Subject: Laser welding robot on a floor track, 120 a year

Hello,

We build welding cells for makers of sheet-metal cabinets and vehicle bodies. Their seams are longer than a small robot can follow from one spot, so we need a six-axis laser welding robot that travels on a floor track. We expect to take 120 a year.

The arm must carry 6 kg and reach 1,422 mm from its waist axis to the wrist centre. The track must give at least 1,100 mm of travel at 400 mm/s or more, and the robot must return to a point within 0.1 mm. Track and carriage may take up 2,500 x 800 mm of floor. The robot's foot may stand no more than 210 mm above the floor, because our lift tables go low. Our hoist limits the whole to 400 kg.

We supply the laser source (2 kW, 0.1 mm fibre core, QBH plug), the chiller (4 bar, 6 mm tube) and the controller, which drives 200 V servos and reaches the arm through two cables with 42-pole size 10B hoods. Our sheet joints have gaps, so the spot should be 0.15 to 0.25 mm wide. Clamps need at least 60 mm between the head and the weld. The tool flange must follow ISO 9409-1-40-4-M6, as some customers will fit other tools.

The cells run two shifts indoors, among fume and spatter. Whatever glass the spatter fouls, an operator must be able to change at the machine in ten minutes. The robot has to pass assessment to ISO 10218-1.

Our aim is USD 40,000 each, without source, chiller and controller. We assume you have what any robot builder has: machining, grinding and gear cutting, sheet metal and welding, moulders and extruders, forges, foundries for sand, permanent moulds and dies, heat treatment and coating, and the usual catalogue suppliers of drives, bearings, optics and electronics.

Please tell us where you see difficulties.

Regards,
Cell purchasing

The designer's answer:

## What the seams and the floor ask

Three cases size the machine: the arm stretched level with 6 kg, a run-on into the stops at full speed, and a steady weld, in which changes in sag and drive stretch count against 0.1 mm.

I estimate the lower arm at 12 kg, the elbow at 19, the forearm at 9 and the wrist at 1.4. The carriage with everything on it comes to about 180 kg.

## Reach, and a low seat for the robot

The shoulder lies 150 mm ahead of the waist axis. A lower arm of 614 and a forearm of 640, set 155 above the elbow, give 150 + 614 + √(640² + 155²) = 1,422 mm. The 155 lets the J4 motor lie above the J3 motor.

| Choice | Option | Verdict |
|---|---|---|
| Carriage | deck on top of the runner blocks | 200 + 22 = 222 mm high, over the 210 limit |
| | **deck slung between the rails** | 184 mm |
| Track drive | toothed belt, 25 wide | stretches about 0.1 mm per 100 N over a metre: the whole tolerance |
| | ball screw, 25 x 10 | whips near 1,950 rpm over 1.3 m, so 325 mm/s; a longer lead passes, but costs more |
| | **rack and pinion** | stiffness doesn't depend on length; cheapest of the stiff drives |
| Lower arm | fork with a bearing on each side | a second bearing, where the J2 motor should lie |
| | **one-sided** | the reducer's own main bearings carry it |
| J5 and J6 motors | in the wrist | two motors, each 60 square and 80 long, make a bulky wrist |
| | **in the forearm, with belts** | slim wrist |
| Arm housings | permanent moulds | a costly tool for each of nine castings, spread over 120 a year |
| | **sand casting** | cheap patterns; the price aim decides |

## A track that stays straight

Two steel boxes of 100 x 140 x 6 stand on sleepers 970 apart. With the arm stretched sideways, one beam takes about 2 kN. It sags 2,000 × 970³ / (48 × 210,000 × 7.2×10⁶) = 0.025 mm. At the wrist the tilt makes that 0.025 × (1,422 + 195) / 390 = 0.10 mm, but it comes back alike at each taught point.

Rail seats and rack ledge are milled on the welded, stress-relieved frame in one set-up, so welding distortion doesn't reach the rails. With the arm stretched along the track, each front runner block carries about 1.7 kN.

The rails outlast the travel by 37 mm at each end. The buffers are 30 long, so the blocks can't run off.

## What each axis needs and gets

| Axis | Needed | Drive | Rated / peak |
|---|---|---|---|
| Track | 180 kg × 2 m/s² = 360 N | 750 W, planetary 10:1 | 1,050 / 3,000 N |
| J1 | 47 kg m² to 220°/s in 0.3 s: about 600 N m, briefly | 500 W, cycloidal 120:1 | 275 / 800 N m |
| J2 | holding the stretched arm: about 360 N m | 900 W, cycloidal 120:1 | 515 / 1,400 |
| J3 | holding: about 110 N m | 500 W, cycloidal 101:1 | 230 / 600 |
| J4 | 6 kg at 0.17 m: 10 N m | 100 W, strain wave 80:1 | 17 / 40 |
| J5 | 10 N m | 100 W, belt, strain wave 81:1 | 16 / 40 |
| J6 | 6 kg at 0.10 m: 5.9 N m | 100 W, belt, mitre gears, strain wave 50:1 | 7 / 18 |

The J1 and J2 reducers are rated 600 N m and that of J3 245, above their drives' rated torques. Nine M10 screws hold each J1 and J2 carrier. At 34 kN each, on a radius of 42, they grip 1,540 N m even at a friction of 0.12, against the 1,400 peak.

All motors have brakes. J1, J2 and J3 meet padded stops 0.5° past their limits. The J1 stop is a soft steel pin that bends in a crash and is then replaced.

## A head that spatter can reach

The beam is collimated at about 100 mm and focused at 200, so the 0.1 mm core gives a 0.2 mm spot. Two lenses of f 200 collimate and a third focuses: one catalogue lens, bought three times. The focus lies about 200 − 125 = 75 mm under the nozzle.

The cover glass sits in the nozzle and comes off with it on four screws. The lenses stay in place, though dust can reach the focusing lens while the nozzle is off, and burn in at 2 kW. A second, fixed glass under that lens must be added before release. Water cools the fibre plug first and then a block on the head's side.

## How the pieces are made

| Pieces | Material | Process, and what it asks |
|---|---|---|
| Beams, sleepers, rail pads, rack ledge | S235 | sawn, welded, relieved; seats then milled |
| Deck, saddles | S235 | deck laser cut; faced and bored after welding |
| Base | cast iron | sand cast; it doesn't turn, so weight costs little |
| Turning head, lower arm, elbow casing, forearm, wrist body, harness tray, covers of elbow and forearm | A356 | sand cast: draft, and stock on machined faces |
| J4 shaft and hub, tool flange | C45 | turned |
| Rack; pinion | C45; 42CrMo4 | toothed; pinion hobbed, hardened |
| Input and mitre gears | 16MnCr5 | turned, toothed, hardened |
| Motor base, trunnions, pulleys, optical blocks | 6061-T6 | turned or milled |
| Connector and motor plates | S235 | laser cut, zinc plated |
| Guards and lids | DC01 | laser cut, some folded |
| J1 stop pin and dog | S355 | turned; milled |
| Nozzle | copper | milled |

The lower arm has mouths for the harness. I estimate 45 MPa at the lower mouth's edge in fast moves, still to be tested.

Motors, reducers, rails, bearings, seals, belts, lenses and connectors are bought.

## Cables, hoses and grease

The arm's harness lies in a loop round the J1 reducer, which takes up ±170°. It then runs through the hollow lower arm to the elbow. A separate harness for J5 and J6 coils round the J4 shaft.

The track motor's cables run in an energy chain of radius 80. The arm's two cables and the conduit with the water and gas hoses trail on the floor, where people can trip over them and spatter can burn them. They must run in an energy chain of their own; its radius has to be worked out, as 80 is too tight for cables of 18 and 20 mm. Fibre, water and gas run outside the arm, where they can be changed.

The three large reducers have a grease inlet and an outlet on opposite sides, so fresh grease passes through them.

## Building and servicing

The frame is levelled and anchored; rails, rack and carriage follow. Then come base, turning head, lower arm and elbow. Forearm and wrist are built on the bench. The harness's loop is laid in the open base before the turning head comes down; the rest of the harness, the covers and the laser head go on last. Belts are tightened by shifting the motors in slots, under two side covers.

## Check against the brief

| Target | Verdict |
|---|---|
| 6 kg | met on the torque sums, with the load's centre within 0.17 m of J5 and 0.10 m of the J6 axis |
| 1,422 mm reach | met |
| Travel 1,100 mm, 400 mm/s | met: 1,320 mm, 500 mm/s |
| Return within 0.1 mm | missed so far: the rack mesh has 0.16 mm of play, and the gearbox adds its own. The track should approach each point from one side, yet the arm's thrust can push it back. The rack must be set closer, a split pinion must take up the play left in the mesh, and the gearbox must be a low-play one: 3 arcminutes make 0.02 mm at the rack |
| Floor 2,500 x 800 mm | missed so far: track and carriage take about 2,200 x 698, with the chain's bend at the far end, but the arm's cables and hoses trail outside, and room for their chain has yet to be found |
| Foot at 210 mm | met: 184, plus a few millimetres of grout |
| 400 kg | to be weighed: budget 300 kg; I estimate nearer 330 |
| Spot 0.15 to 0.25 mm | 0.2 nominal, to be tested |
| 60 mm free | met: about 75 |
| 2 kW; water at 4 bar | to be tested |
| QBH, 10B hoods, tool flange | met: QBH receiver, two 42-pole hoods, four M6 on a 40 mm circle |
| Controller for 200 V servos | met for the arm's six motors; the track's is a seventh, with cables of its own, and the buyer has to confirm a drive for it |
| Glass in ten minutes | to be timed |
| Two shifts, spatter | missed so far: spatter can burn the trailing cables and hoses. The rest is to be tested; the pinion is guarded, but rails and rack lie open. Besides regular cleaning they need covers, which have yet to be designed |
| ISO 10218-1 | missed so far: people can trip over the trailing cables, and a torn fibre could let out the beam. To be assessed once both are cured; all axes have brakes, but J4 to J6 have no hard stops and rely on the controller |
| USD 40,000 | not costed; rack drive, sand castings and the single lens type serve it |

Both of these weak spots stay open:

- With this head the controller must keep J5 within 105° on the fibre plug's side and 118° on the other, instead of 135°. It must also bar the space of the track.
- Fibre and hoses have slack for welding moves, not for every joint's full range. A torn fibre could let out the 2 kW beam, so the fibre must follow the track's whole travel, safety-rated limits in the controller must hold all six joints within the slack, and the source must shut off when the fibre's interlock opens. The joints' ranges have to be worked out, and will be smaller with this head.

Still open, and not yet in the model that follows:

- The chain for the arm's cables and hoses holds up release, as does the fibre's path along the track.
- So do the second glass under the focusing lens, the cure for the track drive's play, and the covers for rails and rack.
- So do the limits, including those for J5 and the track's space, and the interlock; the buyer has to tell us whether the controller and source offer them.

design.py (build123d, millimetres) builds the pieces and their assembly, and ends with product, the parts list, where each made piece names the folder of its shop programs. Its other words: bodies: what moves as one, the first standing still; joins: how the copies of a body hold; joints: a tree, each at 0 in the pose drawn; stops: copies that meet at the end of a range; loops: pins that close a linkage; couples: gears, screws, belts and cables; cables: drawn only; order: each copy with the way it comes from, and how far; show: about six seconds of the product at work; stands: false if it is held, hung or bolted down; mounted: what a wall, door or bench holds; yearly: how many are made in a year; spec: the ratings, loads, sizes and flows of such a product; drives: what moves each axis; tools: tool points with their payload; harnesses: wires and cables with their ends, holds and runs, cut to length. Part 1 of 5:

FILE: design.py
"""Six-axis laser welding robot (6 kg, 1422 mm reach) on a floor track."""
import math
from dataclasses import dataclass, replace
from functools import cache

from build123d import *


# ---------------------------------------------------------------- axes and pose
SHOULDER_X, SHOULDER_Z, LOWER_ARM, ELBOW_RISE, FOREARM, WRIST = 150, 450, 614, 155, 640, 95
POSE = {"J1": -79, "J2": -43, "J3": 68, "J4": 0, "J5": -35, "J6": 0}  # from: lower arm upright, forearm level, wrist straight
LIMITS = {"J1": (-170, 170), "J2": (-90, 155), "J3": (-160, 83), "J4": (-180, 180), "J5": (-135, 135), "J6": (-360, 360)}  # J3: between its two links
# These are the bare arm's limits. With this laser head the controller keeps J5 within 105 on the side to which J6 has turned the fibre plug, and
# within 118 on the other; it also bars the room of the track and its drive.
OVERRUN = 0.5  # J1, J2 and J3 meet their padded stops this far past each limit
TRAVEL = (-360, 960)  # of the carriage
FIT, DRAFT, STOCK, LEAD_IN = 0.02, 1.5, 3, 0.5  # play off a spigot's radius, foundry draft, machining stock, chamfer at fits
TIGHT = 0.004  # on the radius of a ball bearing's journal and seat
SLIP = 0.012  # off the radius of the J5 trunnions (g6), which stand still and slide into their bearings by hand, and of the diamond pin's shank

# ---------------------------------------------------------------- standard sizes
PITCH = {3: 0.5, 4: 0.7, 5: 0.8, 6: 1, 8: 1.25, 10: 1.5, 12: 1.75, 16: 2}
TAP_DRILL = {3: 2.5, 4: 3.3, 5: 4.2, 6: 5, 8: 6.8, 10: 8.5, 12: 10.2, 16: 14}
CLEARANCE = {3: 3.4, 4: 4.5, 5: 5.5, 6: 6.6, 8: 9, 10: 11, 16: 18}
COUNTERBORE = {3: 6.5, 4: 8, 5: 10, 6: 11, 8: 15, 10: 18, 16: 32}
CAP_HEAD = {3: (5.5, 2.5), 4: (7, 3), 5: (8.5, 4), 6: (10, 5), 8: (13, 6), 10: (16, 8), 12: (18, 10), 16: (24, 14)}  # ISO 4762: head, key


# ---------------------------------------------------------------- work planes, sketches and features
def level(z):
    """Sketches in x, y; looks up."""
    return Plane.XY.offset(z)


def side(y):
    """Sketches in x, z; looks along -y."""
    return Plane.XZ.offset(-y)


def across(x):
    """Sketches in y, z; looks along +x."""
    return Plane.YZ.offset(x)


def polar(r, angle, centre=(0, 0)):
    return (centre[0] + r * math.cos(math.radians(angle)), centre[1] + r * math.sin(math.radians(angle)))


def radial(r, angle, y):
    """Sketches on a drum that lies along y; looks outward."""
    x, z = polar(1, angle)
    return Plane((r * x, y, r * z), (0, 1, 0), (x, 0, z))


def outward(r, angle, z, dip=0):
    """Sketches on an upright drum; looks outward. A hole from it falls by dip."""
    x, y = polar(1, angle)
    return Plane((r * x, r * y, z), (-y, x, 0), (x, y, math.tan(math.radians(dip))))


def ring(d, count, start=0, centre=(0, 0)):
    return [polar(d / 2, start + 360 * k / count, centre) for k in range(count)]


def grid(us, vs):
    return [(u, v) for u in us for v in vs]


def around(centres, points):
    return [(u + x, v + y) for u, v in centres for x, y in points]


def outline(corners):
    """A face through corners (u, v) or (u, v, radius)."""
    ends = []
    for before, here, after in zip(corners[-1:] + corners[:-1], corners, corners[1:] + corners[:1]):
        p = Vector(here[:2])
        a, b = (Vector(before[:2]) - p).normalized(), (Vector(after[:2]) - p).normalized()
        r, half = here[2] if len(here) > 2 else 0, math.radians(a.get_angle(b)) / 2
        ends.append((p + a * r / math.tan(half), p + (a + b).normalized() * (r / math.sin(half) - r), p + b * r / math.tan(half)) if r else (p,))
    edges = []
    for corner, following in zip(ends, ends[1:] + ends[:1]):
        if len(corner) == 3:
            edges.append(Edge.make_three_point_arc(*corner))
        if (following[0] - corner[-1]).length > 1e-6:
            edges.append(Edge.make_line(corner[-1], following[0]))
    face = Face(Wire(edges))
    return face if face.normal_at().Z > 0 else outline(corners[::-1])


def rect(u0, u1, v0, v1, r=0):
    return outline([(u0, v0, r), (u1, v0, r), (u1, v1, r), (u0, v1, r)])


def square(size, r=0, centre=(0, 0)):
    return rect(centre[0] - size / 2, centre[0] + size / 2, centre[1] - size / 2, centre[1] + size / 2, r)


def disc(d, centre=(0, 0)):
    return Face(Wire.make_circle(d / 2, Plane((*centre, 0))))


def hexagon(flats, centre=(0, 0)):
    return outline(ring(flats / math.cos(math.radians(30)), 6, 0, centre))


def chamfered(profile):
    """The points of a profile whose corners are (r, z) or (r, z, chamfer)."""
    points = []
    for before, here, after in zip(profile[-1:] + profile[:-1], profile, profile[1:] + profile[:1]):
        p = Vector(here[:2])
        points += [p + (Vector(q[:2]) - p).normalized() * here[2] for q in (before, after)] if len(here) > 2 else [p]
    return [(p.X, p.Y) for p in points]


def pad(plane, sketch, amount, mode=Mode.ADD):
    extrude(plane * sketch, amount, dir=plane.z_dir, mode=mode)


def cut(plane, sketch, amount):
    pad(plane, sketch, amount, Mode.SUBTRACT)


def turned(profile, plane=Plane.XY, mode=Mode.ADD):
    """A profile (r, z) revolved about the plane's normal."""
    revolve(plane * (Plane.XZ * outline(chamfered(profile))), Axis(plane.origin, plane.z_dir), mode=mode)


def drafted(plane, sketch, *amounts, edge=0, draft=DRAFT):
    """A cast body that narrows away from the plane, one way or both, with its far edges rounded."""
    halves = []
    for amount in amounts:
        way = plane.z_dir * math.copysign(1, amount)
        half = Solid.extrude_taper(plane * (sketch if amount > 0 else -sketch), way * abs(amount), draft)
        far = max(half.faces(), key=lambda f: f.center().dot(way))
        halves.append(half.fillet(edge, far.edges()) if edge else half)
    return halves[0].fuse(*halves[1:]) if halves[1:] else halves[0]


def blended(part, body, r):
    """Joins a body to a casting, with a fillet where the two meet."""
    add(body)
    fillet(part.edges(Select.NEW), r)


@dataclass(frozen=True)
class Holes:
    """Like holes in one face. way: 1 if the face looks along the plane's normal, else -1. sink: depth of the counterbore; seat: its diameter under a washer."""
    plane: Plane
    points: list
    kind: str  # tap, tap through, clear, drill, ream or mark
    size: float
    depth: float
    way: int = 1
    sink: float = 0
    seat: float = 0

    def at(self, down=0):
        return [self.plane.location * Pos(*p) * Rot(0 if self.way > 0 else 180, 0, 0) * Pos(0, 0, -down) for p in self.points]

    def steps(self):
        """Diameter and depth of each step, from the mouth inward."""
        mouth = [(self.seat or COUNTERBORE[self.size], self.sink)] if self.sink else []
        if self.kind == "tap":
            return mouth + [(self.size, self.depth), (TAP_DRILL[self.size], self.depth + 3 * PITCH[self.size])]
        return mouth + [(CLEARANCE[self.size] if self.kind == "clear" else self.size, self.depth)]


@dataclass(frozen=True)
class Bore:
    """A stepped seat: (diameter, depth) from the mouth inward, each step with a lead-in."""
    plane: Plane
    centre: tuple
    steps: list
    way: int = 1


def drill(*sets):
    for holes in sets:
        profile, top = [(0, 0)], 0
        for d, depth in holes.steps():
            profile, top = profile + [(d / 2, -top), (d / 2, -depth)], depth
        tool = Solid.revolve(Plane.XZ * outline(profile + [(0, -top)]), 360, Axis.Z)
        add([at * tool for at in holes.at()], mode=Mode.SUBTRACT)


def passage(ports, depth):
    """The tap drill's hole, carried on into a grease room."""
    return replace(ports, kind="drill", size=TAP_DRILL[ports.size], depth=depth)


def bore(*seats):
    for seat in seats:
        profile, top = [(0, 0)], 0
        for d, depth in seat.steps:
            profile, top = profile + [(d / 2 + LEAD_IN, top), (d / 2, top + LEAD_IN), (d / 2, depth)], depth
        plane = Plane(seat.plane.from_local_coords(seat.centre), seat.plane.x_dir, seat.plane.z_dir * -seat.way)
        turned(profile + [(0, top)], plane, Mode.SUBTRACT)


def half_tooth(module, teeth, r, backlash):
    """Half the angle of a 20 degree involute tooth at radius r, in degrees."""
    base = module * teeth / 2 * math.cos(math.radians(20))
    involute = lambda a: math.tan(a) - a
    return math.degrees((math.pi * module / 2 - backlash) / (module * teeth) + involute(math.radians(20)) - involute(math.acos(min(base / r, 1))))


def spur(module, teeth, backlash=0.08):
    """The outline of a spur gear with a tooth on +x."""
    root, tip = module * (teeth / 2 - 1.25), module * (teeth / 2 + 1)
    start = max(root, module * teeth / 2 * math.cos(math.radians(20)))
    edges = []
    for k in range(teeth):
        at = lambda r, hand, n=k: polar(r, 360 * n / teeth + hand * half_tooth(module, teeth, r, backlash))
        edges += [Edge.make_three_point_arc(*(at(r, hand) for r in (start, (start + tip) / 2, tip))) for hand in (-1, 1)]
        edges += [Edge.make_line(at(root, hand), at(start, hand)) for hand in (-1, 1) if start > root]
        edges += [Edge.make_line(at(tip, -1), at(tip, 1)), Edge.make_line(at(root, 1), at(root, -1, k + 1))]
    return Face(Wire(edges))


def tube(bore_d, outer_d, z0, z1):
    with BuildPart() as part:
        turned([(bore_d / 2, z0), (outer_d / 2, z0), (outer_d / 2, z1), (bore_d / 2, z1)])
    return part.part


# ---------------------------------------------------------------- standard parts
@cache
def make_screw(m, length):
    """ISO 4762."""
    head, key = CAP_HEAD[m]
    with BuildPart() as part:
        turned([(0, -length), (m / 2, -length, 0.4), (m / 2, 0), (head / 2, 0), (head / 2, m, m / 10), (0, m)])
        cut(level(m), hexagon(key), -0.55 * m)
    return part.part


def make_button_screw(m, length):
    """ISO 7380."""
    with BuildPart() as part:
        turned([(0, -length), (m / 2, -length, 0.12 * m), (m / 2, 0), (0.95 * m, 0), (0.95 * m, 0.1 * m), (0.8 * m, 0.3 * m), (0.4 * m, 0.55 * m),
                (0, 0.55 * m)])
        cut(level(0.55 * m), hexagon(0.625 * m), -0.33 * m)
    return part.part


def make_nut(m, flats, height):
    """ISO 4032."""
    with BuildPart() as part:
        pad(level(0), hexagon(flats) - disc(m), height)
    return part.part


def make_set_screw(m, length):
    """ISO 4026."""
    with BuildPart() as part:
        turned([(0, -length), (m / 2, -length, 0.12 * m), (m / 2, 0), (0, 0)])
        cut(level(0), hexagon(m / 2), -0.4 * length)
    return part.part


def make_dowel(d, length):
    """ISO 2338."""
    with BuildPart() as part:
        turned([(0, 0), (d / 2, 0, d / 10), (d / 2, length, d / 10), (0, length)])
    return part.part


def nipple(r, tip):
    """The profile of a grease nipple's head to DIN 71412, on a stem of that radius."""
    return [(r, tip - 7), (2.4, tip - 7), (2.4, tip - 4.5), (3.25, tip - 3), (2, tip), (0, tip)]


BEARINGS = {"688": (8, 10.6, 16, 5), "6902": (15, 19.2, 28, 7), "6807": (35, 41, 47, 7), "6811": (55, 62, 72, 9), "6812": (60, 67, 78, 10),
            "RB3010": (30, 42, 55, 10), "RA10008": (100, 108, 116, 8)}  # bore, between the rings, outside, width


def make_bearing_inner(code):
    inside, between, _, width = BEARINGS[code]
    return tube(inside, between, 0, width)


def make_bearing_outer(code):
    _, between, outside, width = BEARINGS[code]
    return tube(between + 0.1, outside, 0, width)


def make_oil_seal(shaft, outside, width):
    """A lip seal with its free sizes: the lip is under the shaft's size and the rubber rim over the seat's. It opens toward +z."""
    lip, rim, wall = shaft / 2 - 0.3, outside / 2 + 0.15, 2 if width > 4 else 1
    with BuildPart() as part:
        turned([((shaft + wall) / 2, 0), (rim, 0), (rim, width, wall / 4), (outside / 2 - wall, width), (outside / 2 - wall, wall),
                (shaft / 2 + wall, wall), (shaft / 2 + wall, width - wall / 2), (lip, width - wall / 2), (lip, width - 1.5 * wall)])
    return part.part


WASHERS = {3: (3.2, 7, 0.5), 6: (6.4, 12, 1.6), 10: (10.5, 20, 2), 16: (17, 30, 3)}  # ISO 7089, 300 HV


def make_washer(m):
    inside, outside, thickness = WASHERS[m]
    return tube(inside, outside, 0, thickness)


PAD_BORE, PAD_CORE = 12.2, 19  # stop pads of J2 and J3: urethane on a steel core
J2_PAD_D, J2_PAD_L, PAD_WASHER = 32, 30, (6.4, 17, 3)
PAD_D, PAD_L, PAD_FOOT, PAD_SEAT = 28, 24, 3, 34  # J3: the core's foot spreads the blow and the pull of its M12 screw, to 110 MPa
HOME_PIN = 4  # a gauge pin passes through both links of J2, J3 and J4 at zero; J1, J5 and J6 have a pair of drilled marks


def make_stop_pad_core():
    return turned_piece([(PAD_BORE / 2, 0), (PAD_D / 2, 0), (PAD_D / 2, PAD_FOOT), (PAD_CORE / 2, PAD_FOOT), (PAD_CORE / 2, PAD_L), (PAD_BORE / 2, PAD_L)])


CORD, CORD_GAP = 1.5, 1.2  # O-rings are squeezed by a fifth


def make_o_ring(outside):
    with BuildPart() as part:
        Torus((outside - CORD) / 2, CORD / 2)
    return part.part


# ---------------------------------------------------------------- servo motors; z runs from the flange toward the load
@dataclass(frozen=True)
class Servo:
    flange: float
    body: float
    length: float
    circle: float
    screw: int
    pilot: float
    shaft: float
    shaft_end: float
    plate: float
    encoder: float
    encoder_d: float

    def holes(self):
        return Holes(level(-self.plate), ring(self.circle, 4, 45), "clear", self.screw, self.plate, -1)

    def shaft_thread(self):
        return Holes(level(self.shaft_end), [(0, 0)], "tap", *((5, 17) if self.shaft > 8 else (3, 6)))

    def sockets(self, facing):
        """Mouths of the power and the encoder socket; z is the way the plug comes out."""
        z, r = self.encoder / 2 - self.length, self.encoder_d / 2
        if facing == "flange":
            return [Plane((self.body / 2 + 12, y, self.encoder - self.length), (0, 1, 0), (0, 0, 1)) for y in (-11, 11)]
        if facing == "side":
            return [Plane((self.body / 2 + x, 22, z + d), (1, 0, 0), (0, 1, 0)) for x, d in ((12, 6), (-2, -8))]
        return [Plane((r + 1, y, z), (0, 1, 0), (1, 0, 0)) for y in (-9, 9)]


SERVO_500 = Servo(130, 120, 148, 145, 8, 110, 19, 38, 12, 36, 92)
SERVO_900 = replace(SERVO_500, length=190)  # it ends within the turning body's swept radius
SERVO_750 = Servo(80, 78, 158, 90, 6, 70, 19, 35, 8, 32, 70)
SERVO_100 = Servo(60, 58, 80, 70, 4, 50, 8, 19, 6, 16, 42)
GEAR_SHOULDER, GEAR_HUB_END, KEY_SPAN = 8, 45, (11, 35)  # on the 19 shaft
FLAT = 3.5  # from the axis of the 8 shafts


def make_motor(s):
    """Flange, stator and brake housing."""
    back = s.encoder - s.length
    with BuildPart() as part:
        pad(level(-s.plate), square(s.body, s.body / 10), back + s.plate)
        for angle in (45, 135, 225, 315):
            cut(level(-s.plate), Rot(0, 0, angle) * rect(s.circle / 2 - 1.3 * s.screw, s.flange, -1.5 * s.screw, 1.5 * s.screw, 1.2 * s.screw), back)
        cut(level(0.66 * back), square(s.flange + 2) - square(s.body - 3, s.body / 10), 1.5)
        pad(level(0), square(s.flange, s.flange / 6), -s.plate)
        turned([(0, 0), (s.pilot / 2 - FIT, 0), (s.pilot / 2 - FIT, s.plate / 2 - 1, LEAD_IN), (0, s.plate / 2 - 1)])
        cut(level(back), disc(s.shaft + 6.1), s.length)
        cut(level(-s.plate), disc(0.5 * s.body + 1), back)
        cut(level(0.7 * back), disc(0.75 * s.body), back)
        drill(s.holes())
    return part.part


def make_rotor(s):
    back, r = s.encoder - s.length, s.shaft / 2
    shoulder = GEAR_SHOULDER if s.shaft > 8 else 3
    with BuildPart() as part:
        turned([(0, back - 6), (r + 3, back - 6), (r + 3, 0.66 * back), (s.body / 4, 0.66 * back), (s.body / 4, -s.plate - 0.2),
                (r + 3, -s.plate - 0.2),
                (r + 3, shoulder), (r, shoulder), (r, s.shaft_end, LEAD_IN), (0, s.shaft_end)])
        if s.flange == 130:
            cut(across(r - 3.5), rect(-3, 3, *KEY_SPAN), 4)  # keyway to DIN 6885
        else:
            cut(across(r - 0.5), rect(-r, r, shoulder, s.shaft_end), 1)
        drill(s.shaft_thread())
    return part.part


def make_brake(s):
    return tube(s.shaft + 6.2, 0.75 * s.body, s.encoder - s.length, 0.7 * (s.encoder - s.length))


def make_encoder(s, facing):
    """Motors under a cover have crimp sockets; those in the open have sealed M17 and M12 sockets."""
    with BuildPart() as part:
        turned([(0, -s.length), (s.encoder_d / 2, -s.length, s.encoder / 8), (s.encoder_d / 2, s.encoder - s.length), (0, s.encoder - s.length)])
        box = rect(0, s.encoder_d / 2 + 1, -17, 17, 2) if facing == "out" else rect(0, s.body / 2 + 22, -22, 22, 3)
        pad(level(s.encoder - s.length), box, 1 - s.encoder)
        cut(level(s.encoder - s.length), disc(s.shaft + 7), -6.2)
        for mouth, half, shell in zip(s.sockets(facing), (5.2, 5.8), (17, 12)):
            cut(mouth, rect(-half, half, -3.7, 3.7) if facing == "out" else disc(shell) - disc(shell - 3), -6.5)
    return part.part


def make_key(width, length):
    """DIN 6885 B, along z, standing on x = 0."""
    with BuildPart() as part:
        pad(level(0), rect(0, width, -width / 2, width / 2), length)
    return part.part


# ---------------------------------------------------------------- cycloidal reducers of J1 to J3, in their motor's frame
CARRIER_FACE, CASE_FACE, CASE_D, CARRIER_PILOT, CASE_CIRCLE = 40, 100, 164, 110, 146
SEAL = (32, 52, 8)
MOTOR_SEAT = [(SERVO_500.pilot, 6), (SEAL[1], 22)]
CARRIER_THREADS = Holes(level(CARRIER_FACE), [polar(42, a + b) for a in (60, 180, 300) for b in (-32, 0, 32)], "tap", 10, 19, -1)
CARRIER_DOWELS = Holes(level(CARRIER_FACE), [polar(46, a) for a in (120, 240)], "ream", 8, 10, -1)
CARRIER_SCREWS_AT, CARRIER_DOWELS_AT = ([(-x, y) for x, y in holes.points] for holes in (CARRIER_THREADS, CARRIER_DOWELS))  # on the turning head
J1_CASE_THREADS = Holes(level(CASE_FACE), ring(CASE_CIRCLE, 12, 15), "tap", 8, 18)
J2_CASE_THREADS = replace(J1_CASE_THREADS, points=[polar(CASE_CIRCLE / 2, a)
                                                   for a in (26, 13, 0, -13, -26, -64, -77, -90, -103, -116, -154, -167, 180, 167, 154)])
J3_FACE, J3_CASE_D, J3_PILOT = 88, 124, 104
J3_CASE_HOLES = Holes(level(58), ring(135, 12), "clear", 6, 18)
J3_CARRIER_THREADS = Holes(level(J3_FACE), [polar(34, a) for a in (-36, 0, 36, 144, 180, 216)], "tap", 10, 17)  # at 34 kN each they grip 830 Nm
J3_CARRIER_DOWELS = Holes(level(J3_FACE), [polar(43, a) for a in (240, 300)], "ream", 8, 12)
MAIN_STAGE = dict(teeth=17, wheel=51, cranks=3, span=(85, 95))  # module 1; with 40 pins 120 to 1 at the case
ELBOW_STAGE = dict(teeth=18, wheel=45, cranks=2, span=(58, 68))  # with 40 pins 101 to 1 at the carrier
# Each carrier is centred by its pilot. One dowel clocks it in a radial slot; the other has play in its hole, and bears only in a crash
DOWEL_FLOAT, DOWEL_CLEARANCE = 1, 8.3


def dowel_slot(d=CARRIER_DOWELS.size):
    end, flank = d / 2 + DOWEL_FLOAT, d / 2 + FIT
    return rect(-end, end, -flank, flank, flank)


def dowel_seats(plane, centre, points, depth, way=1):
    """For a carrier's two dowels: the mouth of the slot, whose x points away from the joint's axis, and the hole."""
    first, second = around([centre], points)
    mouth = plane.from_local_coords(first)
    return Plane(mouth, mouth - plane.from_local_coords(centre), plane.z_dir * way), Holes(plane, [second], "drill", DOWEL_CLEARANCE, depth, way)


def make_reducer_case(threads):
    with BuildPart() as part:
        turned([(62, 47), (CASE_D / 2 + 3, 47, 1), (CASE_D / 2 + 3, 70, 1), (CASE_D / 2 - FIT, 70), (CASE_D / 2 - FIT, CASE_FACE, 1), (62, CASE_FACE),
                (62, 74), (56, 74), (56, 58), (62, 58)])
        drill(threads)
    return part.part


def crank_places(stage):
    return ring(stage["teeth"] + stage["wheel"], stage["cranks"])


def make_reducer_carrier():
    with BuildPart() as part:
        turned([(18, CARRIER_FACE), (CARRIER_PILOT / 2 - FIT, CARRIER_FACE, 1), (CARRIER_PILOT / 2 - FIT, 47), (61.95, 47), (61.95, 57.95),
                (55.9, 57.95), (55.9, 74.05), (61.95, 74.05), (61.95, 85), (18, 85)])
        drill(CARRIER_THREADS, CARRIER_DOWELS, Holes(level(85), crank_places(MAIN_STAGE), "drill", 14.1, 16))
    return part.part


def make_elbow_reducer_case():
    with BuildPart() as part:
        turned([(57, 36), (J3_CASE_D / 2 - FIT, 36, 1), (J3_CASE_D / 2 - FIT, CARRIER_FACE), (74, CARRIER_FACE), (74, 58, 1), (J3_CASE_D / 2, 58),
                (J3_CASE_D / 2, 80), (57, 80), (57, 76), (53, 76), (53, 72), (57, 72)])
        drill(J3_CASE_HOLES)
    return part.part


def make_elbow_reducer_carrier():
    with BuildPart() as part:
        turned([(11, 68), (56.95, 68), (56.95, 71.95), (52.9, 71.95), (52.9, 76.05), (56.95, 76.05), (56.95, 80), (J3_PILOT / 2 - FIT, 80),
                (J3_PILOT / 2 - FIT, J3_FACE, 1), (11, J3_FACE)])
        drill(J3_CARRIER_THREADS, J3_CARRIER_DOWELS, Holes(level(68), ring(63, 2, 90), "drill", 14.1, 16, -1))
    return part.part


def make_crank_gear(stage):
    """A crankshaft of the reducer with its spur gear; the shaft points to -z."""
    with BuildPart() as part:
        pad(level(1), spur(1, stage["wheel"]), 8)
        turned([(0, -15.9), (7, -15.9), (7, 0.1), (9, 0.1), (9, 1), (0, 1)])
    return part.part


def input_gear_profile(stage):
    start, end = stage["span"]
    tip, neck = stage["teeth"] / 2 + 1, stage["teeth"] / 2 - 1.5
    return [(9.5, GEAR_SHOULDER, LEAD_IN), (SEAL[0] / 2, GEAR_SHOULDER, LEAD_IN), (SEAL[0] / 2, GEAR_HUB_END, 5), (neck, GEAR_HUB_END), (neck, start),
            (tip, start), (tip, end), (2.75, end), (2.75, 41), (9.5, 41)]


def make_input_gear(stage):
    start, end = stage["span"]
    with BuildPart() as part:
        turned(input_gear_profile(stage))
        cut(level(start), disc(30) - spur(1, stage["teeth"]), end - start)
        cut(level(GEAR_SHOULDER), rect(0, 12.3, -3, 3), 28)  # keyway to DIN 6885
    return part.part


# ---------------------------------------------------------------- strain wave gears of J4 to J6; z runs from the teeth to the cup's hub
@dataclass(frozen=True)
class Wave:
    outside: float
    cup: float
    length: float
    hub_bore: float
    rim_holes: Holes
    hub_holes: Holes


WAVE_17 = Wave(60, 43, 20, 16, Holes(level(6), [polar(27, a) for a in (45, 90, 135, 225, 270, 315)], "clear", 3, 6),
               Holes(level(16), ring(25, 6), "clear", 5, 4, -1))  # at 8 kN each the hub screws grip 72 Nm in grease
WAVE_14 = Wave(50, 36, 17, 8, Holes(level(6), ring(44, 6, 30), "clear", 3, 6), Holes(level(13), ring(16, 6), "clear", 4, 4, -1))


def make_circular_spline(w):
    with BuildPart() as part:
        turned([(w.cup / 2 + 0.1, 0), (w.outside / 2 - FIT, 0, 0.3), (w.outside / 2 - FIT, 6, 0.3), (w.cup / 2 + 0.1, 6)])
        drill(w.rim_holes)
    return part.part


def make_flexspline(w):
    r = w.cup / 2
    with BuildPart() as part:
        turned([(r - 0.8, 0), (r, 0), (r, w.length - 2, 0.5), (r - 4.5, w.length - 2), (r - 4.5, w.length), (w.hub_bore / 2, w.length),
                (w.hub_bore / 2, w.length - 4), (r - 0.8, w.length - 4)])
        drill(w.hub_holes)
    return part.part


WAVE_HUBS = {"J4": (-7, 9.3), "J5": (0.5, 6.5), "J6": (-2, 6.5)}  # each stands 0.3 past its shaft's end, so that the axial screw clamps it


def make_wave_generator(w, hub):
    """Slides onto an 8 shaft with a flat."""
    with BuildPart() as part:
        turned([(0, 0.5), (w.cup / 2 - 0.9, 0.5, 0.3), (w.cup / 2 - 0.9, 6.5, 0.3), (0, 6.5)])
        pad(level(hub[0]), disc(10 if w is WAVE_14 else 14), hub[1] - hub[0])
        cut(level(hub[0]), disc(8 + 2 * FIT) & rect(-5, FLAT + FIT, -5, 5), hub[1] - hub[0])
    return part.part


# ---------------------------------------------------------------- track and carriage
GAUGE, TRACK_SPAN, SLEEPER_T = 390, (-705, 1325), 20
BEAM_W, BEAM_H, BEAM_WALL, BEAM_R = 100, 140, 6, 9
RAIL_PAD, RAIL_SEAT, RAIL_SHOULDER = (40, 15), 10, 3  # flat bar on each beam; seat and shoulder are milled on the welded frame
RAIL_Z = SLEEPER_T + BEAM_H + RAIL_SEAT
SLEEPER = (GAUGE + BEAM_W + 20, 80)
SLEEPERS_Y = (-660, 310, 1280)
ANCHOR_HOLES = Holes(level(SLEEPER_T), grid((-80, 80), [0]), "clear", 16, SLEEPER_T)
JACK_THREADS = Holes(level(SLEEPER_T), grid((-112, 112), [0]), "tap through", 16, SLEEPER_T)  # the frame is levelled, then grouted
FRAME_EARTH = Holes(level(SLEEPER_T), [(40, 0)], "tap", 6, 12)
OUTRIGGER_X, OUTRIGGERS_Y, GUSSET_T = (-50, 104), (-570, 935), 6  # from the beam's outer face
OUTRIGGER_HOLE = Holes(level(SLEEPER_T), [(70, 22)], "clear", 16, SLEEPER_T)
GUSSET = [(0, 0), (96, 0), (96, 30), (80, 86), (30, 128), (0, 128)]
RAIL_SPAN, RAIL_W, RAIL_H = (-635, 1085), 20, 17.5  # size 20 profile rail, screws every 60; it outlasts the buffers' whole length
BLOCK_TOP, BLOCK_L, BLOCKS_Y = 30, 76, (-200, 50)
RAIL_HOLES = Holes(level(RAIL_H), [(0, y) for y in range(RAIL_SPAN[0] + 20, RAIL_SPAN[1], 60)], "clear", 5, RAIL_H, sink=8.5)
BLOCK_THREADS = Holes(level(BLOCK_TOP), grid((-16, 16), (-18, 18)), "tap", 5, 8)
BLOCK_PORT = Holes(side(-BLOCK_L / 2), [(0, 24)], "tap", 6, 6)  # it faces the carriage's middle; the other end's port is plugged
ELBOW_BODY, ELBOW_REACH = 10, 42  # a swivel elbow brings each block's grease nipple out past the saddle's side
SADDLE_X, SADDLE_SPAN, SADDLE_T, SADDLE_LEG, WELD_BEVEL = (154, 228), (-250, 100), 17, 16, 5
STOP_W, STOP_L, STOP_H, BUFFER_D, BUFFER_L = 40, 60, 54, 30, 30  # two buffers meet the saddles, above the runner blocks
STOPS_Y = (SADDLE_SPAN[0] + TRAVEL[0] - BUFFER_L - STOP_L / 2, SADDLE_SPAN[1] + TRAVEL[1] + BUFFER_L + STOP_L / 2)
STOP_HOLES = Holes(level(STOP_H), grid((-12, 12), (-21, 21)), "clear", 6, STOP_H, sink=18)
BUFFER_THREAD = Holes(side(STOP_L / 2), [(0, 44)], "tap", 8, 14, -1)
RAIL_THREADS = [Holes(level(RAIL_SEAT), RAIL_HOLES.points, "tap through", 5, RAIL_SEAT),
                Holes(level(RAIL_SEAT), around(grid([0], STOPS_Y), STOP_HOLES.points), "tap through", 6, RAIL_SEAT)]
BEAM_HOLES = [Holes(level(BEAM_H), holes.points, "drill", 9, BEAM_WALL) for holes in RAIL_THREADS]  # room for drill and tap
BEAM_THREADS = Holes(level(BEAM_H), grid([36], (-490, 70)), "tap through", 5, BEAM_WALL)  # for optional limit switches
DECK_TOP, DECK_PLATE, DECK_T, DECK_HALF, DECK_SPAN = RAIL_Z + 14, 25, 22, 171, (-160, 400)
DECK_EDGE = DECK_PLATE - DECK_T  # the saddles are welded on; the deck is then faced between them
SADDLE_HOLES = Holes(level(SADDLE_LEG + SADDLE_T), [(GAUGE / 2 + x, y + at) for at in BLOCKS_Y for x, y in BLOCK_THREADS.points], "clear", 5,
                     SADDLE_T, sink=7)
BASE_BOLTS, BASE_PINS = grid((-130, 130), (-130, 130)), grid([132], (-100, 100))
DRIVE_AT, RACK_MODULE, PINION_TEETH = (94, 340), 2, 20
RACK_SIZE, RACK_Z, RACK_TEETH = 24, 120, 217
RACK_L = RACK_TEETH * math.pi * RACK_MODULE
RACK_AT = (DRIVE_AT[0] + RACK_MODULE * PINION_TEETH / 2, DRIVE_AT[1] - 60.5 * math.pi * RACK_MODULE, RACK_Z)
RACK_HOLES = Holes(level(RACK_SIZE), [(12.5, y) for y in range(55, 1340, 125)], "drill", 7, RACK_SIZE)  # the rack shifts 0.5 each way to set the mesh
LEDGE_X, LEDGE_LAND, LEDGE_BAR, LEDGE_T = (1, 31), 23, 20, 18  # its seat is milled with the rail seats; the land beside the beam keeps the weld
LEDGE_THREADS = Holes(level(0), RACK_HOLES.points, "tap through", 6, LEDGE_T)
PINION_W, PINION_L, PINION_HUB = 20, 29, 34
PINION_SHAFT, PINION_SHRINK = 20, 0.04  # shrunk on at 300 C and cooled at once, without a key: it grips 290 Nm, and 150 at the loosest fit, against a peak of 60
GEARBOX_L, GEARBOX_COLLAR, PINION_SPAN = 84, 26, (RACK_Z - DECK_TOP + 2, RACK_Z - DECK_TOP + 2 + PINION_L)
GEARBOX_HOLES = Holes(level(10), grid((-30, 30), (-48, 48)), "clear", 6, 10)
GEARBOX_THREADS = Holes(level(GEARBOX_L), ring(SERVO_750.circle, 4, 45), "tap", 6, 13)
PINION_THREAD = Holes(level(PINION_SPAN[0] + 0.5), [(0, 0)], "tap", 6, 16, -1)
DECK_THREADS = [Holes(level(0), BASE_BOLTS, "tap through", 16, DECK_T), Holes(level(0), around([DRIVE_AT], GEARBOX_HOLES.points), "tap", 6, 12)]
# A round dowel places the base. A diamond pin only clocks it: its lands stand square to the line between the two
DECK_DOWEL, DIAMOND_SEAT = (Holes(level(0), [(-y, x)], "ream", d, DECK_T) for (x, y), d in zip(BASE_PINS, (16, 8)))
DIAMOND_D, DIAMOND_L, DIAMOND_SHANK_L, DIAMOND_LAND, DIAMOND_FLANK = 15.9, 13, 12, 3.5, 30
DECK_FIXTURE = Holes(level(DECK_EDGE), grid((-162, 162), (125, 380)), "drill", 8, DECK_PLATE)  # for the milling fixture
TRACK_HOME = Holes(level(BEAM_H), around([(-GAUGE / 2, 0)], DECK_FIXTURE.points[2:3]), "drill", 8, BEAM_WALL)  # takes a gauge pin through the deck at zero
# The track motor's cables run in an energy chain behind the carriage. It unrolls into a trough, and a cleat grips them at each end
CHAIN_X, CHAIN_W, CHAIN_INSIDE, CHAIN_H, CHAIN_R, CHAIN_PITCH, CHAIN_LINKS, CHAIN_END_L = -28, 48, 38, 24, 80, 33, 35, 24
CHAIN_ENDS_Y = (DECK_SPAN[1], 535)  # the moving and the fixed end; a link is left straight at the far end of the travel
CHAIN_END_HOLES = Holes(level(CHAIN_H), grid((-19, 19), [-CHAIN_END_L / 2]), "clear", 5, CHAIN_H)
TROUGH_W, TROUGH_H, TROUGH_T, TROUGH_SPAN = 60, 30, 4, (SLEEPERS_Y[1] - 30, 1410)
CLEAT_Y, CLEAT_WAYS = -CHAIN_END_L - 13, {"power": (-8, 8), "encoder": (8, 6)}  # x and diameter of each cable
CLEAT_HOLES = replace(CHAIN_END_HOLES, points=grid((-19, 19), [CLEAT_Y]))
CHAIN_SCREWS = CHAIN_END_HOLES.points + CLEAT_HOLES.points
CHAIN_THREADS = Holes(level(0), around([(CHAIN_X, CHAIN_ENDS_Y[0])], CHAIN_SCREWS), "tap", 5, 9)
TROUGH_THREADS = Holes(level(TROUGH_T), [(CHAIN_ENDS_Y[1] + y, x) for x, y in CHAIN_SCREWS], "tap through", 5, TROUGH_T)
DECK_BORE = Bore(level(0), DRIVE_AT, [(60, DECK_T)])
GUARD_X, GUARD_HALF, GUARD_H, GUARD_T, GUARD_FLANGE, GUARD_EAR = (-36, 15), 36, 53, 2, -58, (38, 6)  # round the pinion
GUARD_SCREWS = grid([-49], (-20, 20))
GUARD_THREADS = Holes(level(-DECK_T), around([DRIVE_AT], GUARD_SCREWS), "tap", 5, 10, -1)


def make_track_beam():
    with BuildPart() as part:
        pad(side(TRACK_SPAN[1]), rect(-BEAM_W / 2, BEAM_W / 2, 0, BEAM_H, BEAM_R), TRACK_SPAN[1] - TRACK_SPAN[0])
        cut(side(TRACK_SPAN[1]), rect(BEAM_WALL - BEAM_W / 2, BEAM_W / 2 - BEAM_WALL, BEAM_WALL, BEAM_H - BEAM_WALL, BEAM_R - BEAM_WALL),
            TRACK_SPAN[1] - TRACK_SPAN[0])
        drill(*BEAM_HOLES, TRACK_HOME, BEAM_THREADS)
    return part.part


def make_sleeper():
    with BuildPart() as part:
        Box(*SLEEPER, SLEEPER_T, align=(Align.CENTER, Align.CENTER, Align.MIN))
        drill(ANCHOR_HOLES, JACK_THREADS, FRAME_EARTH)
    return part.part


def make_outrigger():
    with BuildPart() as part:
        pad(level(0), rect(*OUTRIGGER_X, -SLEEPER[1] / 2, SLEEPER[1] / 2), SLEEPER_T)
        drill(OUTRIGGER_HOLE)
    return part.part


def make_gusset():
    return flat_piece(outline(GUSSET), GUSSET_T)


def make_rail_pad():
    half = RAIL_PAD[0] / 2
    with BuildPart() as part:
        pad(level(0), rect(-half, half, *TRACK_SPAN), RAIL_SEAT)
        pad(level(RAIL_SEAT), rect(RAIL_W / 2, half, *RAIL_SPAN), RAIL_SHOULDER)
        drill(*RAIL_THREADS)
    return part.part


def rail_section(play=0.0):
    half = [(10 + play, -play), (10 + play, 6), (7 + play, 9), (7 + play, 11), (10 + play, 13), (10 + play, 16), (8 + play, RAIL_H + play)]
    return outline(half + [(-x, z) for x, z in half[::-1]])


def make_rail():
    with BuildPart() as part:
        pad(side(RAIL_SPAN[1]), rail_section(), RAIL_SPAN[1] - RAIL_SPAN[0])
        drill(RAIL_HOLES)
    return part.part


def make_runner_block():
    with BuildPart() as part:
        pad(side(BLOCK_L / 2), rect(-21, 21, 5, BLOCK_TOP - 1, 2), BLOCK_L)
        pad(side(25), rect(-22, 22, 4.6, BLOCK_TOP), 50)
        pad(side(BLOCK_L / 2), hexagon(8, BLOCK_PORT.points[0]), -3)  # plug
        cut(side(BLOCK_L / 2), rail_section(0.05), BLOCK_L)
        drill(BLOCK_THREADS, BLOCK_PORT)
    return part.part


def make_grease_elbow():
    """Its stud points to -z and its nipple to +x; the ball valve and the ways inside aren't drawn."""
    with BuildPart() as part:
        pad(level(0), square(ELBOW_BODY, 2), ELBOW_BODY)
        pad(level(ELBOW_BODY), hexagon(8), 3)
        pad(level(0), disc(6), -5)
        turned([(0, 0), (4, 0), *nipple(4, ELBOW_REACH)], Plane((0, 0, ELBOW_BODY / 2), z_dir=(1, 0, 0)))
    return part.part


def make_end_stop():
    with BuildPart() as part:
        Box(STOP_W, STOP_L, STOP_H, align=(Align.CENTER, Align.CENTER, Align.MIN))
        drill(STOP_HOLES, BUFFER_THREAD)
    return part.part


def make_buffer():
    with BuildPart() as part:
        turned([(0, -12), (4, -12), (4, 0), (BUFFER_D / 2, 0), (BUFFER_D / 2, BUFFER_L, 1), (0, BUFFER_L)])
    return part.part


def make_rack_ledge():
    with BuildPart() as part:
        pad(level(0), rect(*LEDGE_X, 0, RACK_L), -LEDGE_T)
        pad(level(0), rect(LEDGE_LAND, LEDGE_X[1], 0, RACK_L), LEDGE_BAR - LEDGE_T)
        drill(LEDGE_THREADS)
    return part.part


def make_rack():
    """The pitch line is the y axis."""
    step, slope = math.pi * RACK_MODULE, math.tan(math.radians(20))
    gap = [(x, hand * (step / 4 + 0.04 - x * slope)) for x, hand in ((-2, -1), (2.5, -1), (2.5, 1), (-2, 1))]
    with BuildPart() as part:
        pad(level(0), outline([(22, RACK_L), (22, 0), (-2, 0), *((x, y + (k + 0.5) * step) for k in range(RACK_TEETH) for x, y in gap),
                               (-2, RACK_L)][::-1]), RACK_SIZE)
        drill(RACK_HOLES)
    return part.part


def make_track_pinion():
    with BuildPart() as part:
        pad(level(0), spur(RACK_MODULE, PINION_TEETH), PINION_W)
        pad(level(0), disc(PINION_HUB), PINION_L)
        bore(Bore(level(PINION_L), (0, 0), [(PINION_SHAFT - PINION_SHRINK, PINION_L)]))
    return part.part


def make_track_gearbox():
    with BuildPart() as part:
        turned([(0, -30), (30 - FIT, -30, 1), (30 - FIT, 0), (40, 0), (40, GEARBOX_L), (0, GEARBOX_L)])
        pad(level(0), rect(-41, 41, -57, 57, 8), 10)
        pad(level(GEARBOX_L), square(80, 16), -20)
        cut(level(GEARBOX_L), disc(SERVO_750.pilot), -9)
        cut(level(GEARBOX_L), disc(30.1), -GEARBOX_L)
        cut(level(0), disc(GEARBOX_COLLAR + 0.1), -30)
        drill(GEARBOX_HOLES, GEARBOX_THREADS)
    return part.part


def make_gearbox_input():
    with BuildPart() as part:
        pad(level(40), disc(30), GEARBOX_L - 48)
        cut(level(GEARBOX_L - 36), disc(SERVO_750.shaft) & rect(-10, 9, -10, 10), 30)
    return part.part


def make_gearbox_output():
    (tip, shoulder), r, collar = PINION_SPAN, PINION_SHAFT / 2, GEARBOX_COLLAR / 2
    with BuildPart() as part:
        turned([(0, tip + 0.5), (r, tip + 0.5, LEAD_IN), (r, shoulder), (collar, shoulder), (collar, 0.1), (15, 0.1), (15, 39.9), (0, 39.9)])
        drill(PINION_THREAD)
    return part.part


def deck_blank():
    """The hand hole leads to the fitting of the J1 grease hose."""
    return rect(-DECK_HALF, DECK_HALF, *DECK_SPAN, 5) - disc(130)


def deck_face():
    return rect(-SADDLE_X[0], SADDLE_X[0], *DECK_SPAN)


def make_deck():
    with BuildPart() as part:
        pad(level(-DECK_T), deck_blank(), DECK_PLATE)
        cut(level(0), deck_face(), DECK_EDGE)
        bore(DECK_BORE)
        drill(*DECK_THREADS, DECK_DOWEL, DIAMOND_SEAT, DECK_FIXTURE, CHAIN_THREADS, GUARD_THREADS)
    return part.part


def make_diamond_pin():
    """Its head stands on z = 0, with the lands on the y axis."""
    shank, head, slope = DIAMOND_SEAT.size / 2 - SLIP, DIAMOND_D / 2, math.tan(math.radians(DIAMOND_FLANK))
    tip = math.sqrt(head ** 2 - (DIAMOND_LAND / 2) ** 2) + DIAMOND_LAND / 2 / slope
    with BuildPart() as part:
        turned([(0, -DIAMOND_SHANK_L), (shank, -DIAMOND_SHANK_L, LEAD_IN), (shank, 0), (head, 0), (head, DIAMOND_L, 1.6), (0, DIAMOND_L)])
        cut(level(0), square(2 * tip + 1) - outline([(tip * slope, 0), (0, tip), (-tip * slope, 0), (0, -tip)]), DIAMOND_L)
    return part.part


def make_cable_cleat():
    """Two jaws, drawn shut."""
    with BuildPart() as part:
        pad(level(0), rect(-CHAIN_W / 2, CHAIN_W / 2, CLEAT_Y - 12, CLEAT_Y + 12, 2), CHAIN_H)
        for x, d in CLEAT_WAYS.values():
            cut(side(CLEAT_Y + 12), disc(d, (x, CHAIN_H / 2)), 24)
        drill(CLEAT_HOLES)
    return part.part

def make_energy_chain(moving):
    """With its end brackets, from the moving end. It is drawn as two rigid parts, the upper run with the bend and the lower run."""
    length, bend, half = CHAIN_LINKS * CHAIN_PITCH, math.pi * CHAIN_R, CHAIN_H / 2
    fixed = CHAIN_ENDS_Y[1] - CHAIN_ENDS_Y[0]
    upper = (length - bend + fixed) / 2

    def along(s):
        angle = math.degrees(min(max(s - upper, 0), bend) / CHAIN_R)
        return Pos(polar(CHAIN_R, 90 - angle, (min(s, upper) - max(s - upper - bend, 0), half - CHAIN_R))) * Rot(0, 0, -angle)

    def band(h):
        edge = lambda d: [(0, half + d), (upper + CHAIN_R + d, half + d, CHAIN_R + d), (upper + CHAIN_R + d, half - 2 * CHAIN_R - d, CHAIN_R + d),
                          (fixed, half - 2 * CHAIN_R - d)]
        return outline(edge(h) + edge(-h)[::-1])

    with BuildPart() as part:
        pad(across(-CHAIN_W / 2), band(half), CHAIN_W)
        cut(across(-CHAIN_INSIDE / 2), band(half - 3), CHAIN_INSIDE)
        joints = [along(k * CHAIN_PITCH) for k in range(1, CHAIN_LINKS)]
        cut(across(-CHAIN_INSIDE / 2), Sketch([at * rect(-8, 8, -CHAIN_H, CHAIN_H) for at in joints]), CHAIN_INSIDE)  # between the crossbars
        cut(across(-CHAIN_W / 2), Sketch([at * outline([(0, -4), (-3, -CHAIN_H), (3, -CHAIN_H)]) for at in joints]), CHAIN_W)  # between the side plates
        for at in (Pos(), Pos(0, fixed, -2 * CHAIN_R)):
            pad(Plane(at), rect(-CHAIN_W / 2, CHAIN_W / 2, -CHAIN_END_L, 0), CHAIN_H)
            cut(Plane(at).offset(3), rect(-14, 14, -CHAIN_END_L, 0), CHAIN_H)
            drill(replace(CHAIN_END_HOLES, plane=Plane(at).offset(CHAIN_H)))
        pad(level(-CHAIN_R), rect(-CHAIN_W, CHAIN_W, 0, upper), -2 * CHAIN_R, Mode.SUBTRACT if moving else Mode.INTERSECT)
    return part.part


def make_chain_trough():
    """x runs along the track."""
    half, length = TROUGH_W / 2, TROUGH_SPAN[1] - TROUGH_SPAN[0]
    with BuildPart() as part:
        pad(across(TROUGH_SPAN[0]), rect(-half, half, 0, TROUGH_H) - rect(TROUGH_T - half, half - TROUGH_T, TROUGH_T, TROUGH_H), length)
        drill(TROUGH_THREADS)
    return part.part


def make_pinion_guard():
    """A floor with three walls; the ears of the end walls reach over the rack."""
    (x0, x1), (ear_x, ear_h), w, h, t, r = GUARD_X, GUARD_EAR, GUARD_HALF, GUARD_H, GUARD_T, 2 * GUARD_T
    with BuildPart() as part:
        pad(side(w - r), outline([(x1, 0), (x1, t), (x0 + t, t, t), (x0 + t, h, r), (GUARD_FLANGE, h), (GUARD_FLANGE, h - t), (x0, h - t, t),
                                  (x0, 0, r)]), 2 * (w - r))
        pad(across(x0 + r), outline([(-w, h - 1), (-w, 0, r), (w, 0, r), (w, h - 1), (w - t, h - 1), (w - t, t, t), (t - w, t, t), (t - w, h - 1)]),
            x1 - x0 - r)
        for y in (w, t - w):
            pad(side(y), rect(x1, ear_x, h - 1 - ear_h, h - 1), t)
        drill(Holes(level(h), GUARD_SCREWS, "clear", 5, t))
    return part.part


def saddle_holes(hand):
    return replace(SADDLE_HOLES, points=[(hand * x, y) for x, y in SADDLE_HOLES.points])


def make_saddle(hand):
    """The leg is bevelled on both sides for flush welds to the deck."""
    (x0, x1), top = SADDLE_X, SADDLE_LEG + SADDLE_T
    section = [(x0, DECK_EDGE, WELD_BEVEL), (DECK_HALF, DECK_EDGE, WELD_BEVEL), (DECK_HALF, SADDLE_LEG), (x1, SADDLE_LEG), (x1, top), (x0, top)]
    with BuildPart() as part:
        pad(side(SADDLE_SPAN[1]), outline([(hand * x, z) for x, z in chamfered(section)]), SADDLE_SPAN[1] - SADDLE_SPAN[0])
        drill(saddle_holes(hand))
    return part.part


# ---------------------------------------------------------------- base; x forward, z up from the mounting face
BASE_D, BASE_H, FOOT_T, BASE_WALL = 300, 170, 18, 8
BOX_X, BOX_HALF, BOX_H = -243, 148, 140
J1_FLANGE_Z = 204
PEDESTAL_Z = J1_FLANGE_Z - CASE_FACE
PEDESTAL_SEAT = Bore(level(PEDESTAL_Z + 6), (0, 0), [(CASE_D, 6), (40, 9)])  # the small step clears the input gear's screw
PEDESTAL_HOLES = Holes(level(PEDESTAL_Z - 20), J1_CASE_THREADS.points, "clear", 8, 20, -1, sink=5)
FOOT_HOLES = Holes(level(FOOT_T + 1), BASE_BOLTS, "clear", 16, FOOT_T + 1, sink=3)
FOOT_DOWELS = [Holes(level(0), BASE_PINS, "ream", 16, FOOT_T + 1, -1), Holes(level(0), [(-102, -132)], "ream", 12, FOOT_T + 1, -1)]
PLATE_SCREWS = grid((-138, -10, 138), (10, 130))
BOX_THREADS = Holes(across(BOX_X), PLATE_SCREWS, "tap", 5, 10, -1)
ZERO_BLOCK_AT, ZERO_BLOCK, ZERO_BLOCK_R, ZERO_BLOCK_H = (-204, 122), 40, 8, 36
ZERO_BLOCK_HOLES = Holes(level(ZERO_BLOCK_H), grid((-10, 10), [0]), "clear", 8, ZERO_BLOCK_H, sink=9)
ZERO_BLOCK_THREADS = Holes(level(BOX_H), around([ZERO_BLOCK_AT], ZERO_BLOCK_HOLES.points), "tap through", 8, BASE_WALL)
BOX_TOP_THREADS = Holes(level(BOX_H), grid([-233], (-76, 76)), "tap", 5, 10)  # for the user's cable clips
# The stop of J1 is a ductile pin in a deep socket. It stays straight to 9 kN, twice the drive's peak. In a run-on at full speed (380 J with the
# drive's work) it bends by 29 degrees in its slot, at 28 kN at most, stops the head within 7 degrees, and is renewed
J1_STOP_ANGLE, J1_STOP_R, J1_STOP_D, J1_SOCKET, J1_SLOT = 158, 170, 22, (86, 122), (26, 48)
J1_STOP_AT, J1_STOP_L = polar(J1_STOP_R, J1_STOP_ANGLE), BASE_H - J1_SOCKET[0]
J1_STOP_SOCKET = Bore(level(J1_SOCKET[1]), J1_STOP_AT, [(J1_STOP_D, J1_SOCKET[1] - J1_SOCKET[0])])
J1_STOP_VENT = Holes(level(J1_SOCKET[0]), [J1_STOP_AT], "drill", 8, 6)
WAIST_STOP = [(0, 0), (J1_STOP_D / 2 - FIT, 0, 1), (J1_STOP_D / 2 - FIT, J1_STOP_L, 1), (0, J1_STOP_L)]
PULLER_THREAD = Holes(level(J1_STOP_L), [(0, 0)], "tap", 8, 12)
WAIST_SLEEVE_D, WAIST_SLEEVE_L = 34, 26
# The dog's nose stands on a wide shoe that is let into the head: at 28 kN the pocket's wall bears 115 MPa, and each far screw 7 kN
DOG_SPAN, DOG_W, DOG_NOSE, DOG_LET_IN, DOG_TAIL, DOG_DROP = (106, 176), 72, 152, 12, 3, 22
DOG_NOSE_HALF = J1_STOP_R * math.sin(math.radians(LIMITS["J1"][1] + OVERRUN)) - WAIST_SLEEVE_D / 2
DOG_HOLES = Holes(level(-DOG_TAIL), grid((119, 140), (-24, 24)), "clear", 8, DOG_TAIL + DOG_LET_IN, -1, sink=8)
J1_INLET = Holes(level(PEDESTAL_Z - 17), [(40, 0)], "tap through", 5, 17, -1)  # under the reducer; a hose leads to it from the connector plate
J1_HOSE_HOLE = Holes(across(-95), [(0, 52)], "drill", 10, 13, -1)
BASE_MARK = Holes(across(BASE_D / 2 - 1), [(0, BASE_H - 6)], "mark", 2, 3)
BASE_MOUNTS = Holes(level(0), [polar(117, 147)], "tap through", 5, 10, -1)  # within reach of the connector window


def stop_slot():
    wide, long = J1_SLOT
    return rect(J1_STOP_R - wide / 2, J1_STOP_R + wide / 2, -long / 2, long / 2, wide / 2 - 1)


def stop_boss():
    """It hangs from the connector box's roof and side wall."""
    return Rot(0, 0, J1_STOP_ANGLE) * rect(143, 197, -52, 36, 14)


@cache
def base_skin():
    box = [(BOX_X - STOCK - 2, -BOX_HALF - 3, 6), (-178, -BOX_HALF - 3, 12), (-156, -110), (-60, -110), (-60, 110), (-156, 110),
           (-178, BOX_HALF + 3, 12), (BOX_X - STOCK - 2, BOX_HALF + 3, 6)]
    with BuildPart() as part:
        add(drafted(level(-STOCK), square(BASE_D + 4, 12), FOOT_T + STOCK, edge=2))
        blended(part, drafted(level(-STOCK), disc(BASE_D + 3), BASE_H + 2 * STOCK, draft=1.1), 8)
        blended(part, drafted(level(-STOCK), outline(box), BOX_H + STOCK, draft=1.1), 4)
        add(drafted(level(BOX_H - 1), square(46, 5, ZERO_BLOCK_AT), STOCK + 1))
    return part.part


@cache
def base_room():
    """The hollow under the pedestal, the ring in which the harness rolls, and the connector box."""
    with BuildPart() as part:
        turned([(0, -STOCK - 5), (86, -STOCK - 5), (83, PEDESTAL_Z - 17, 2), (0, PEDESTAL_Z - 17)])
        turned([(0, PEDESTAL_Z + STOCK), (78, PEDESTAL_Z + STOCK), (79, PEDESTAL_Z + 6 + STOCK), (91, PEDESTAL_Z + 6 + STOCK), (94, 10, 3),
                (142, 10, 8), (140, BASE_H + 10), (0, BASE_H + 10)])
        pad(level(10), outline([(-227, -140, 6), (-184, -140, 6), (-162, -100), (-96, -100), (-96, 100), (-162, 100), (-184, 140, 6),
                                (-227, 140, 6)]), BOX_H - BASE_WALL - 10)
        pad(across(-220), rect(-134, 134, 17, 125, 8), -40)
        cut(level(BOX_H), stop_boss(), J1_SOCKET[0] - J1_STOP_VENT.depth - BOX_H)
    return part.part


def make_base():
    with BuildPart() as part:
        add(base_skin())
        add(base_room(), mode=Mode.SUBTRACT)
        cut(level(0), square(600), -10)
        cut(level(BASE_H), square(600), 10)
        cut(level(PEDESTAL_Z + 6), disc(200), 10)
        cut(level(BOX_H), square(52, 11, ZERO_BLOCK_AT), 10)
        cut(J1_STOP_SOCKET.plane, Rot(0, 0, J1_STOP_ANGLE) * stop_slot(), BASE_H)
        cut(across(BOX_X), square(600), -20)
        bore(PEDESTAL_SEAT, J1_STOP_SOCKET)
        drill(PEDESTAL_HOLES, FOOT_HOLES, *FOOT_DOWELS, BOX_THREADS, BOX_TOP_THREADS, BASE_MARK, ZERO_BLOCK_THREADS, J1_STOP_VENT, J1_INLET,
              J1_HOSE_HOLE, BASE_MOUNTS)
    return part.part


def make_zero_block():
    """Carries the arrow label of J1."""
    with BuildPart() as part:
        pad(level(0), square(ZERO_BLOCK, ZERO_BLOCK_R), ZERO_BLOCK_H)
        drill(ZERO_BLOCK_HOLES)
    return part.part


def make_waist_stop():
    return turned_piece(WAIST_STOP, PULLER_THREAD)


def dog_shoe(play=0.0):
    return rect(DOG_SPAN[0] - play, DOG_SPAN[1] + play, -DOG_W / 2 - play, DOG_W / 2 + play, 8 + play)


def dog_nose():
    return rect(DOG_NOSE, DOG_SPAN[1], -DOG_NOSE_HALF, DOG_NOSE_HALF, 2)


def make_waist_dog():
    """z = 0 is the underside of the turning head; the shoe passes over the base's rim."""
    with BuildPart() as part:
        pad(level(DOG_LET_IN), dog_shoe(), -DOG_LET_IN - DOG_TAIL)
        pad(level(0), dog_nose(), -DOG_DROP)
        drill(DOG_HOLES)
    return part.part


# The connector plate and what it carries: x to the right and y up as seen from behind the robot, z out from the box.
PLATE_T, EARTH_AT = 4, (126, 38)
HOODS_AT, HOOD_WINDOW, HOOD_SCREWS = [(-112, 71), (-58, 71)], (36, 66), grid((-16, 16), (-41.5, 41.5))  # for bulkhead housings of size 10B
USER_AT, AIR_AT, GREASE_AT, LUG_AT, BATTERY_AT = (7, 48), [(-4, 102), (119, 78)], (119, 112), (70, 33), (59, 92)
USER_SCREWS, LID_SCREWS, BOARD_SCREWS, LUG_SCREWS = grid((-13, 13), (-13, 13)), grid((-26, 26), (-18, 18)), grid((-37, 37), (-22, 22)), grid((-24, 24), [0])
AIR_D, SPACER_L, BOARD_SIZE, BOARD_T = 17, 25, (84, 54), 1.6  # Rc 3/8 inlets
SPARE_SCREWS = [(33, 12), (34, 58), (106, 99)]  # close the threads for optional sockets
PLATE_THREADS = [Holes(level(PLATE_T), around(HOODS_AT, HOOD_SCREWS) + around([BATTERY_AT], LID_SCREWS) + around([LUG_AT], LUG_SCREWS) + [EARTH_AT],
                       "tap through", 4, PLATE_T),
                 Holes(level(PLATE_T), around([USER_AT], USER_SCREWS) + SPARE_SCREWS, "tap through", 3, PLATE_T)]
SPACER_HOLES = Holes(level(PLATE_T), around([BATTERY_AT], BOARD_SCREWS), "clear", 3, PLATE_T)


def pierced(face, *sets):
    """A flat blank with holes: (diameter, points) for each set."""
    return face.cut(*(disc(d, p) for d, points in sets for p in points))


def connector_plate_blank():
    windows = [rect(u - HOOD_WINDOW[0] / 2, u + HOOD_WINDOW[0] / 2, v - HOOD_WINDOW[1] / 2, v + HOOD_WINDOW[1] / 2, 2)
               for u, v in HOODS_AT] + [square(40, 4, BATTERY_AT)]
    return pierced(rect(-BOX_HALF, BOX_HALF, 2, BOX_H, 4).cut(*windows), (5.5, [(-y, z) for y, z in PLATE_SCREWS]), (24, [USER_AT]), (AIR_D, AIR_AT),
                   (10, [GREASE_AT]))


def make_connector_plate():
    with BuildPart() as part:
        pad(level(0), connector_plate_blank(), PLATE_T)
        drill(*PLATE_THREADS, SPACER_HOLES)
    return part.part


def flat_piece(blank, thickness):
    with BuildPart() as part:
        pad(level(0), blank, thickness)
    return part.part


def battery_lid_blank():
    return pierced(rect(-32, 32, -24, 24, 4), (4.5, LID_SCREWS))


def make_battery_lid():
    return flat_piece(battery_lid_blank(), 2)


def lug_plate_blank():
    return pierced(outline([(-33, -13, 6), (0, -26, 35), (33, -13, 6), (33, 13, 6), (0, 26, 35), (-33, 13, 6)]), (4.5, LUG_SCREWS))


def make_lug_plate():
    return flat_piece(lug_plate_blank(), 3)


def lug_blank():
    return pierced(outline([(-13, 0), (13, 0), (13, 32, 4), (-13, 32, 4)]), (10, [(0, 19)]))


def make_lug():
    return flat_piece(lug_blank(), 3)


HOOD_HOLES = Holes(level(4), HOOD_SCREWS, "clear", 4, 4)
HOOD_EXIT = (0, -20, 96)


def make_base_socket():
    """Bulkhead housing of size 10B with a 42-pole insert."""
    with BuildPart() as part:
        pad(level(0), rect(-21.5, 21.5, -46.5, 46.5, 4), 4)
        pad(level(-12), rect(-17, 17, -32, 32, 2), 36)
        drill(HOOD_HOLES)
    return part.part
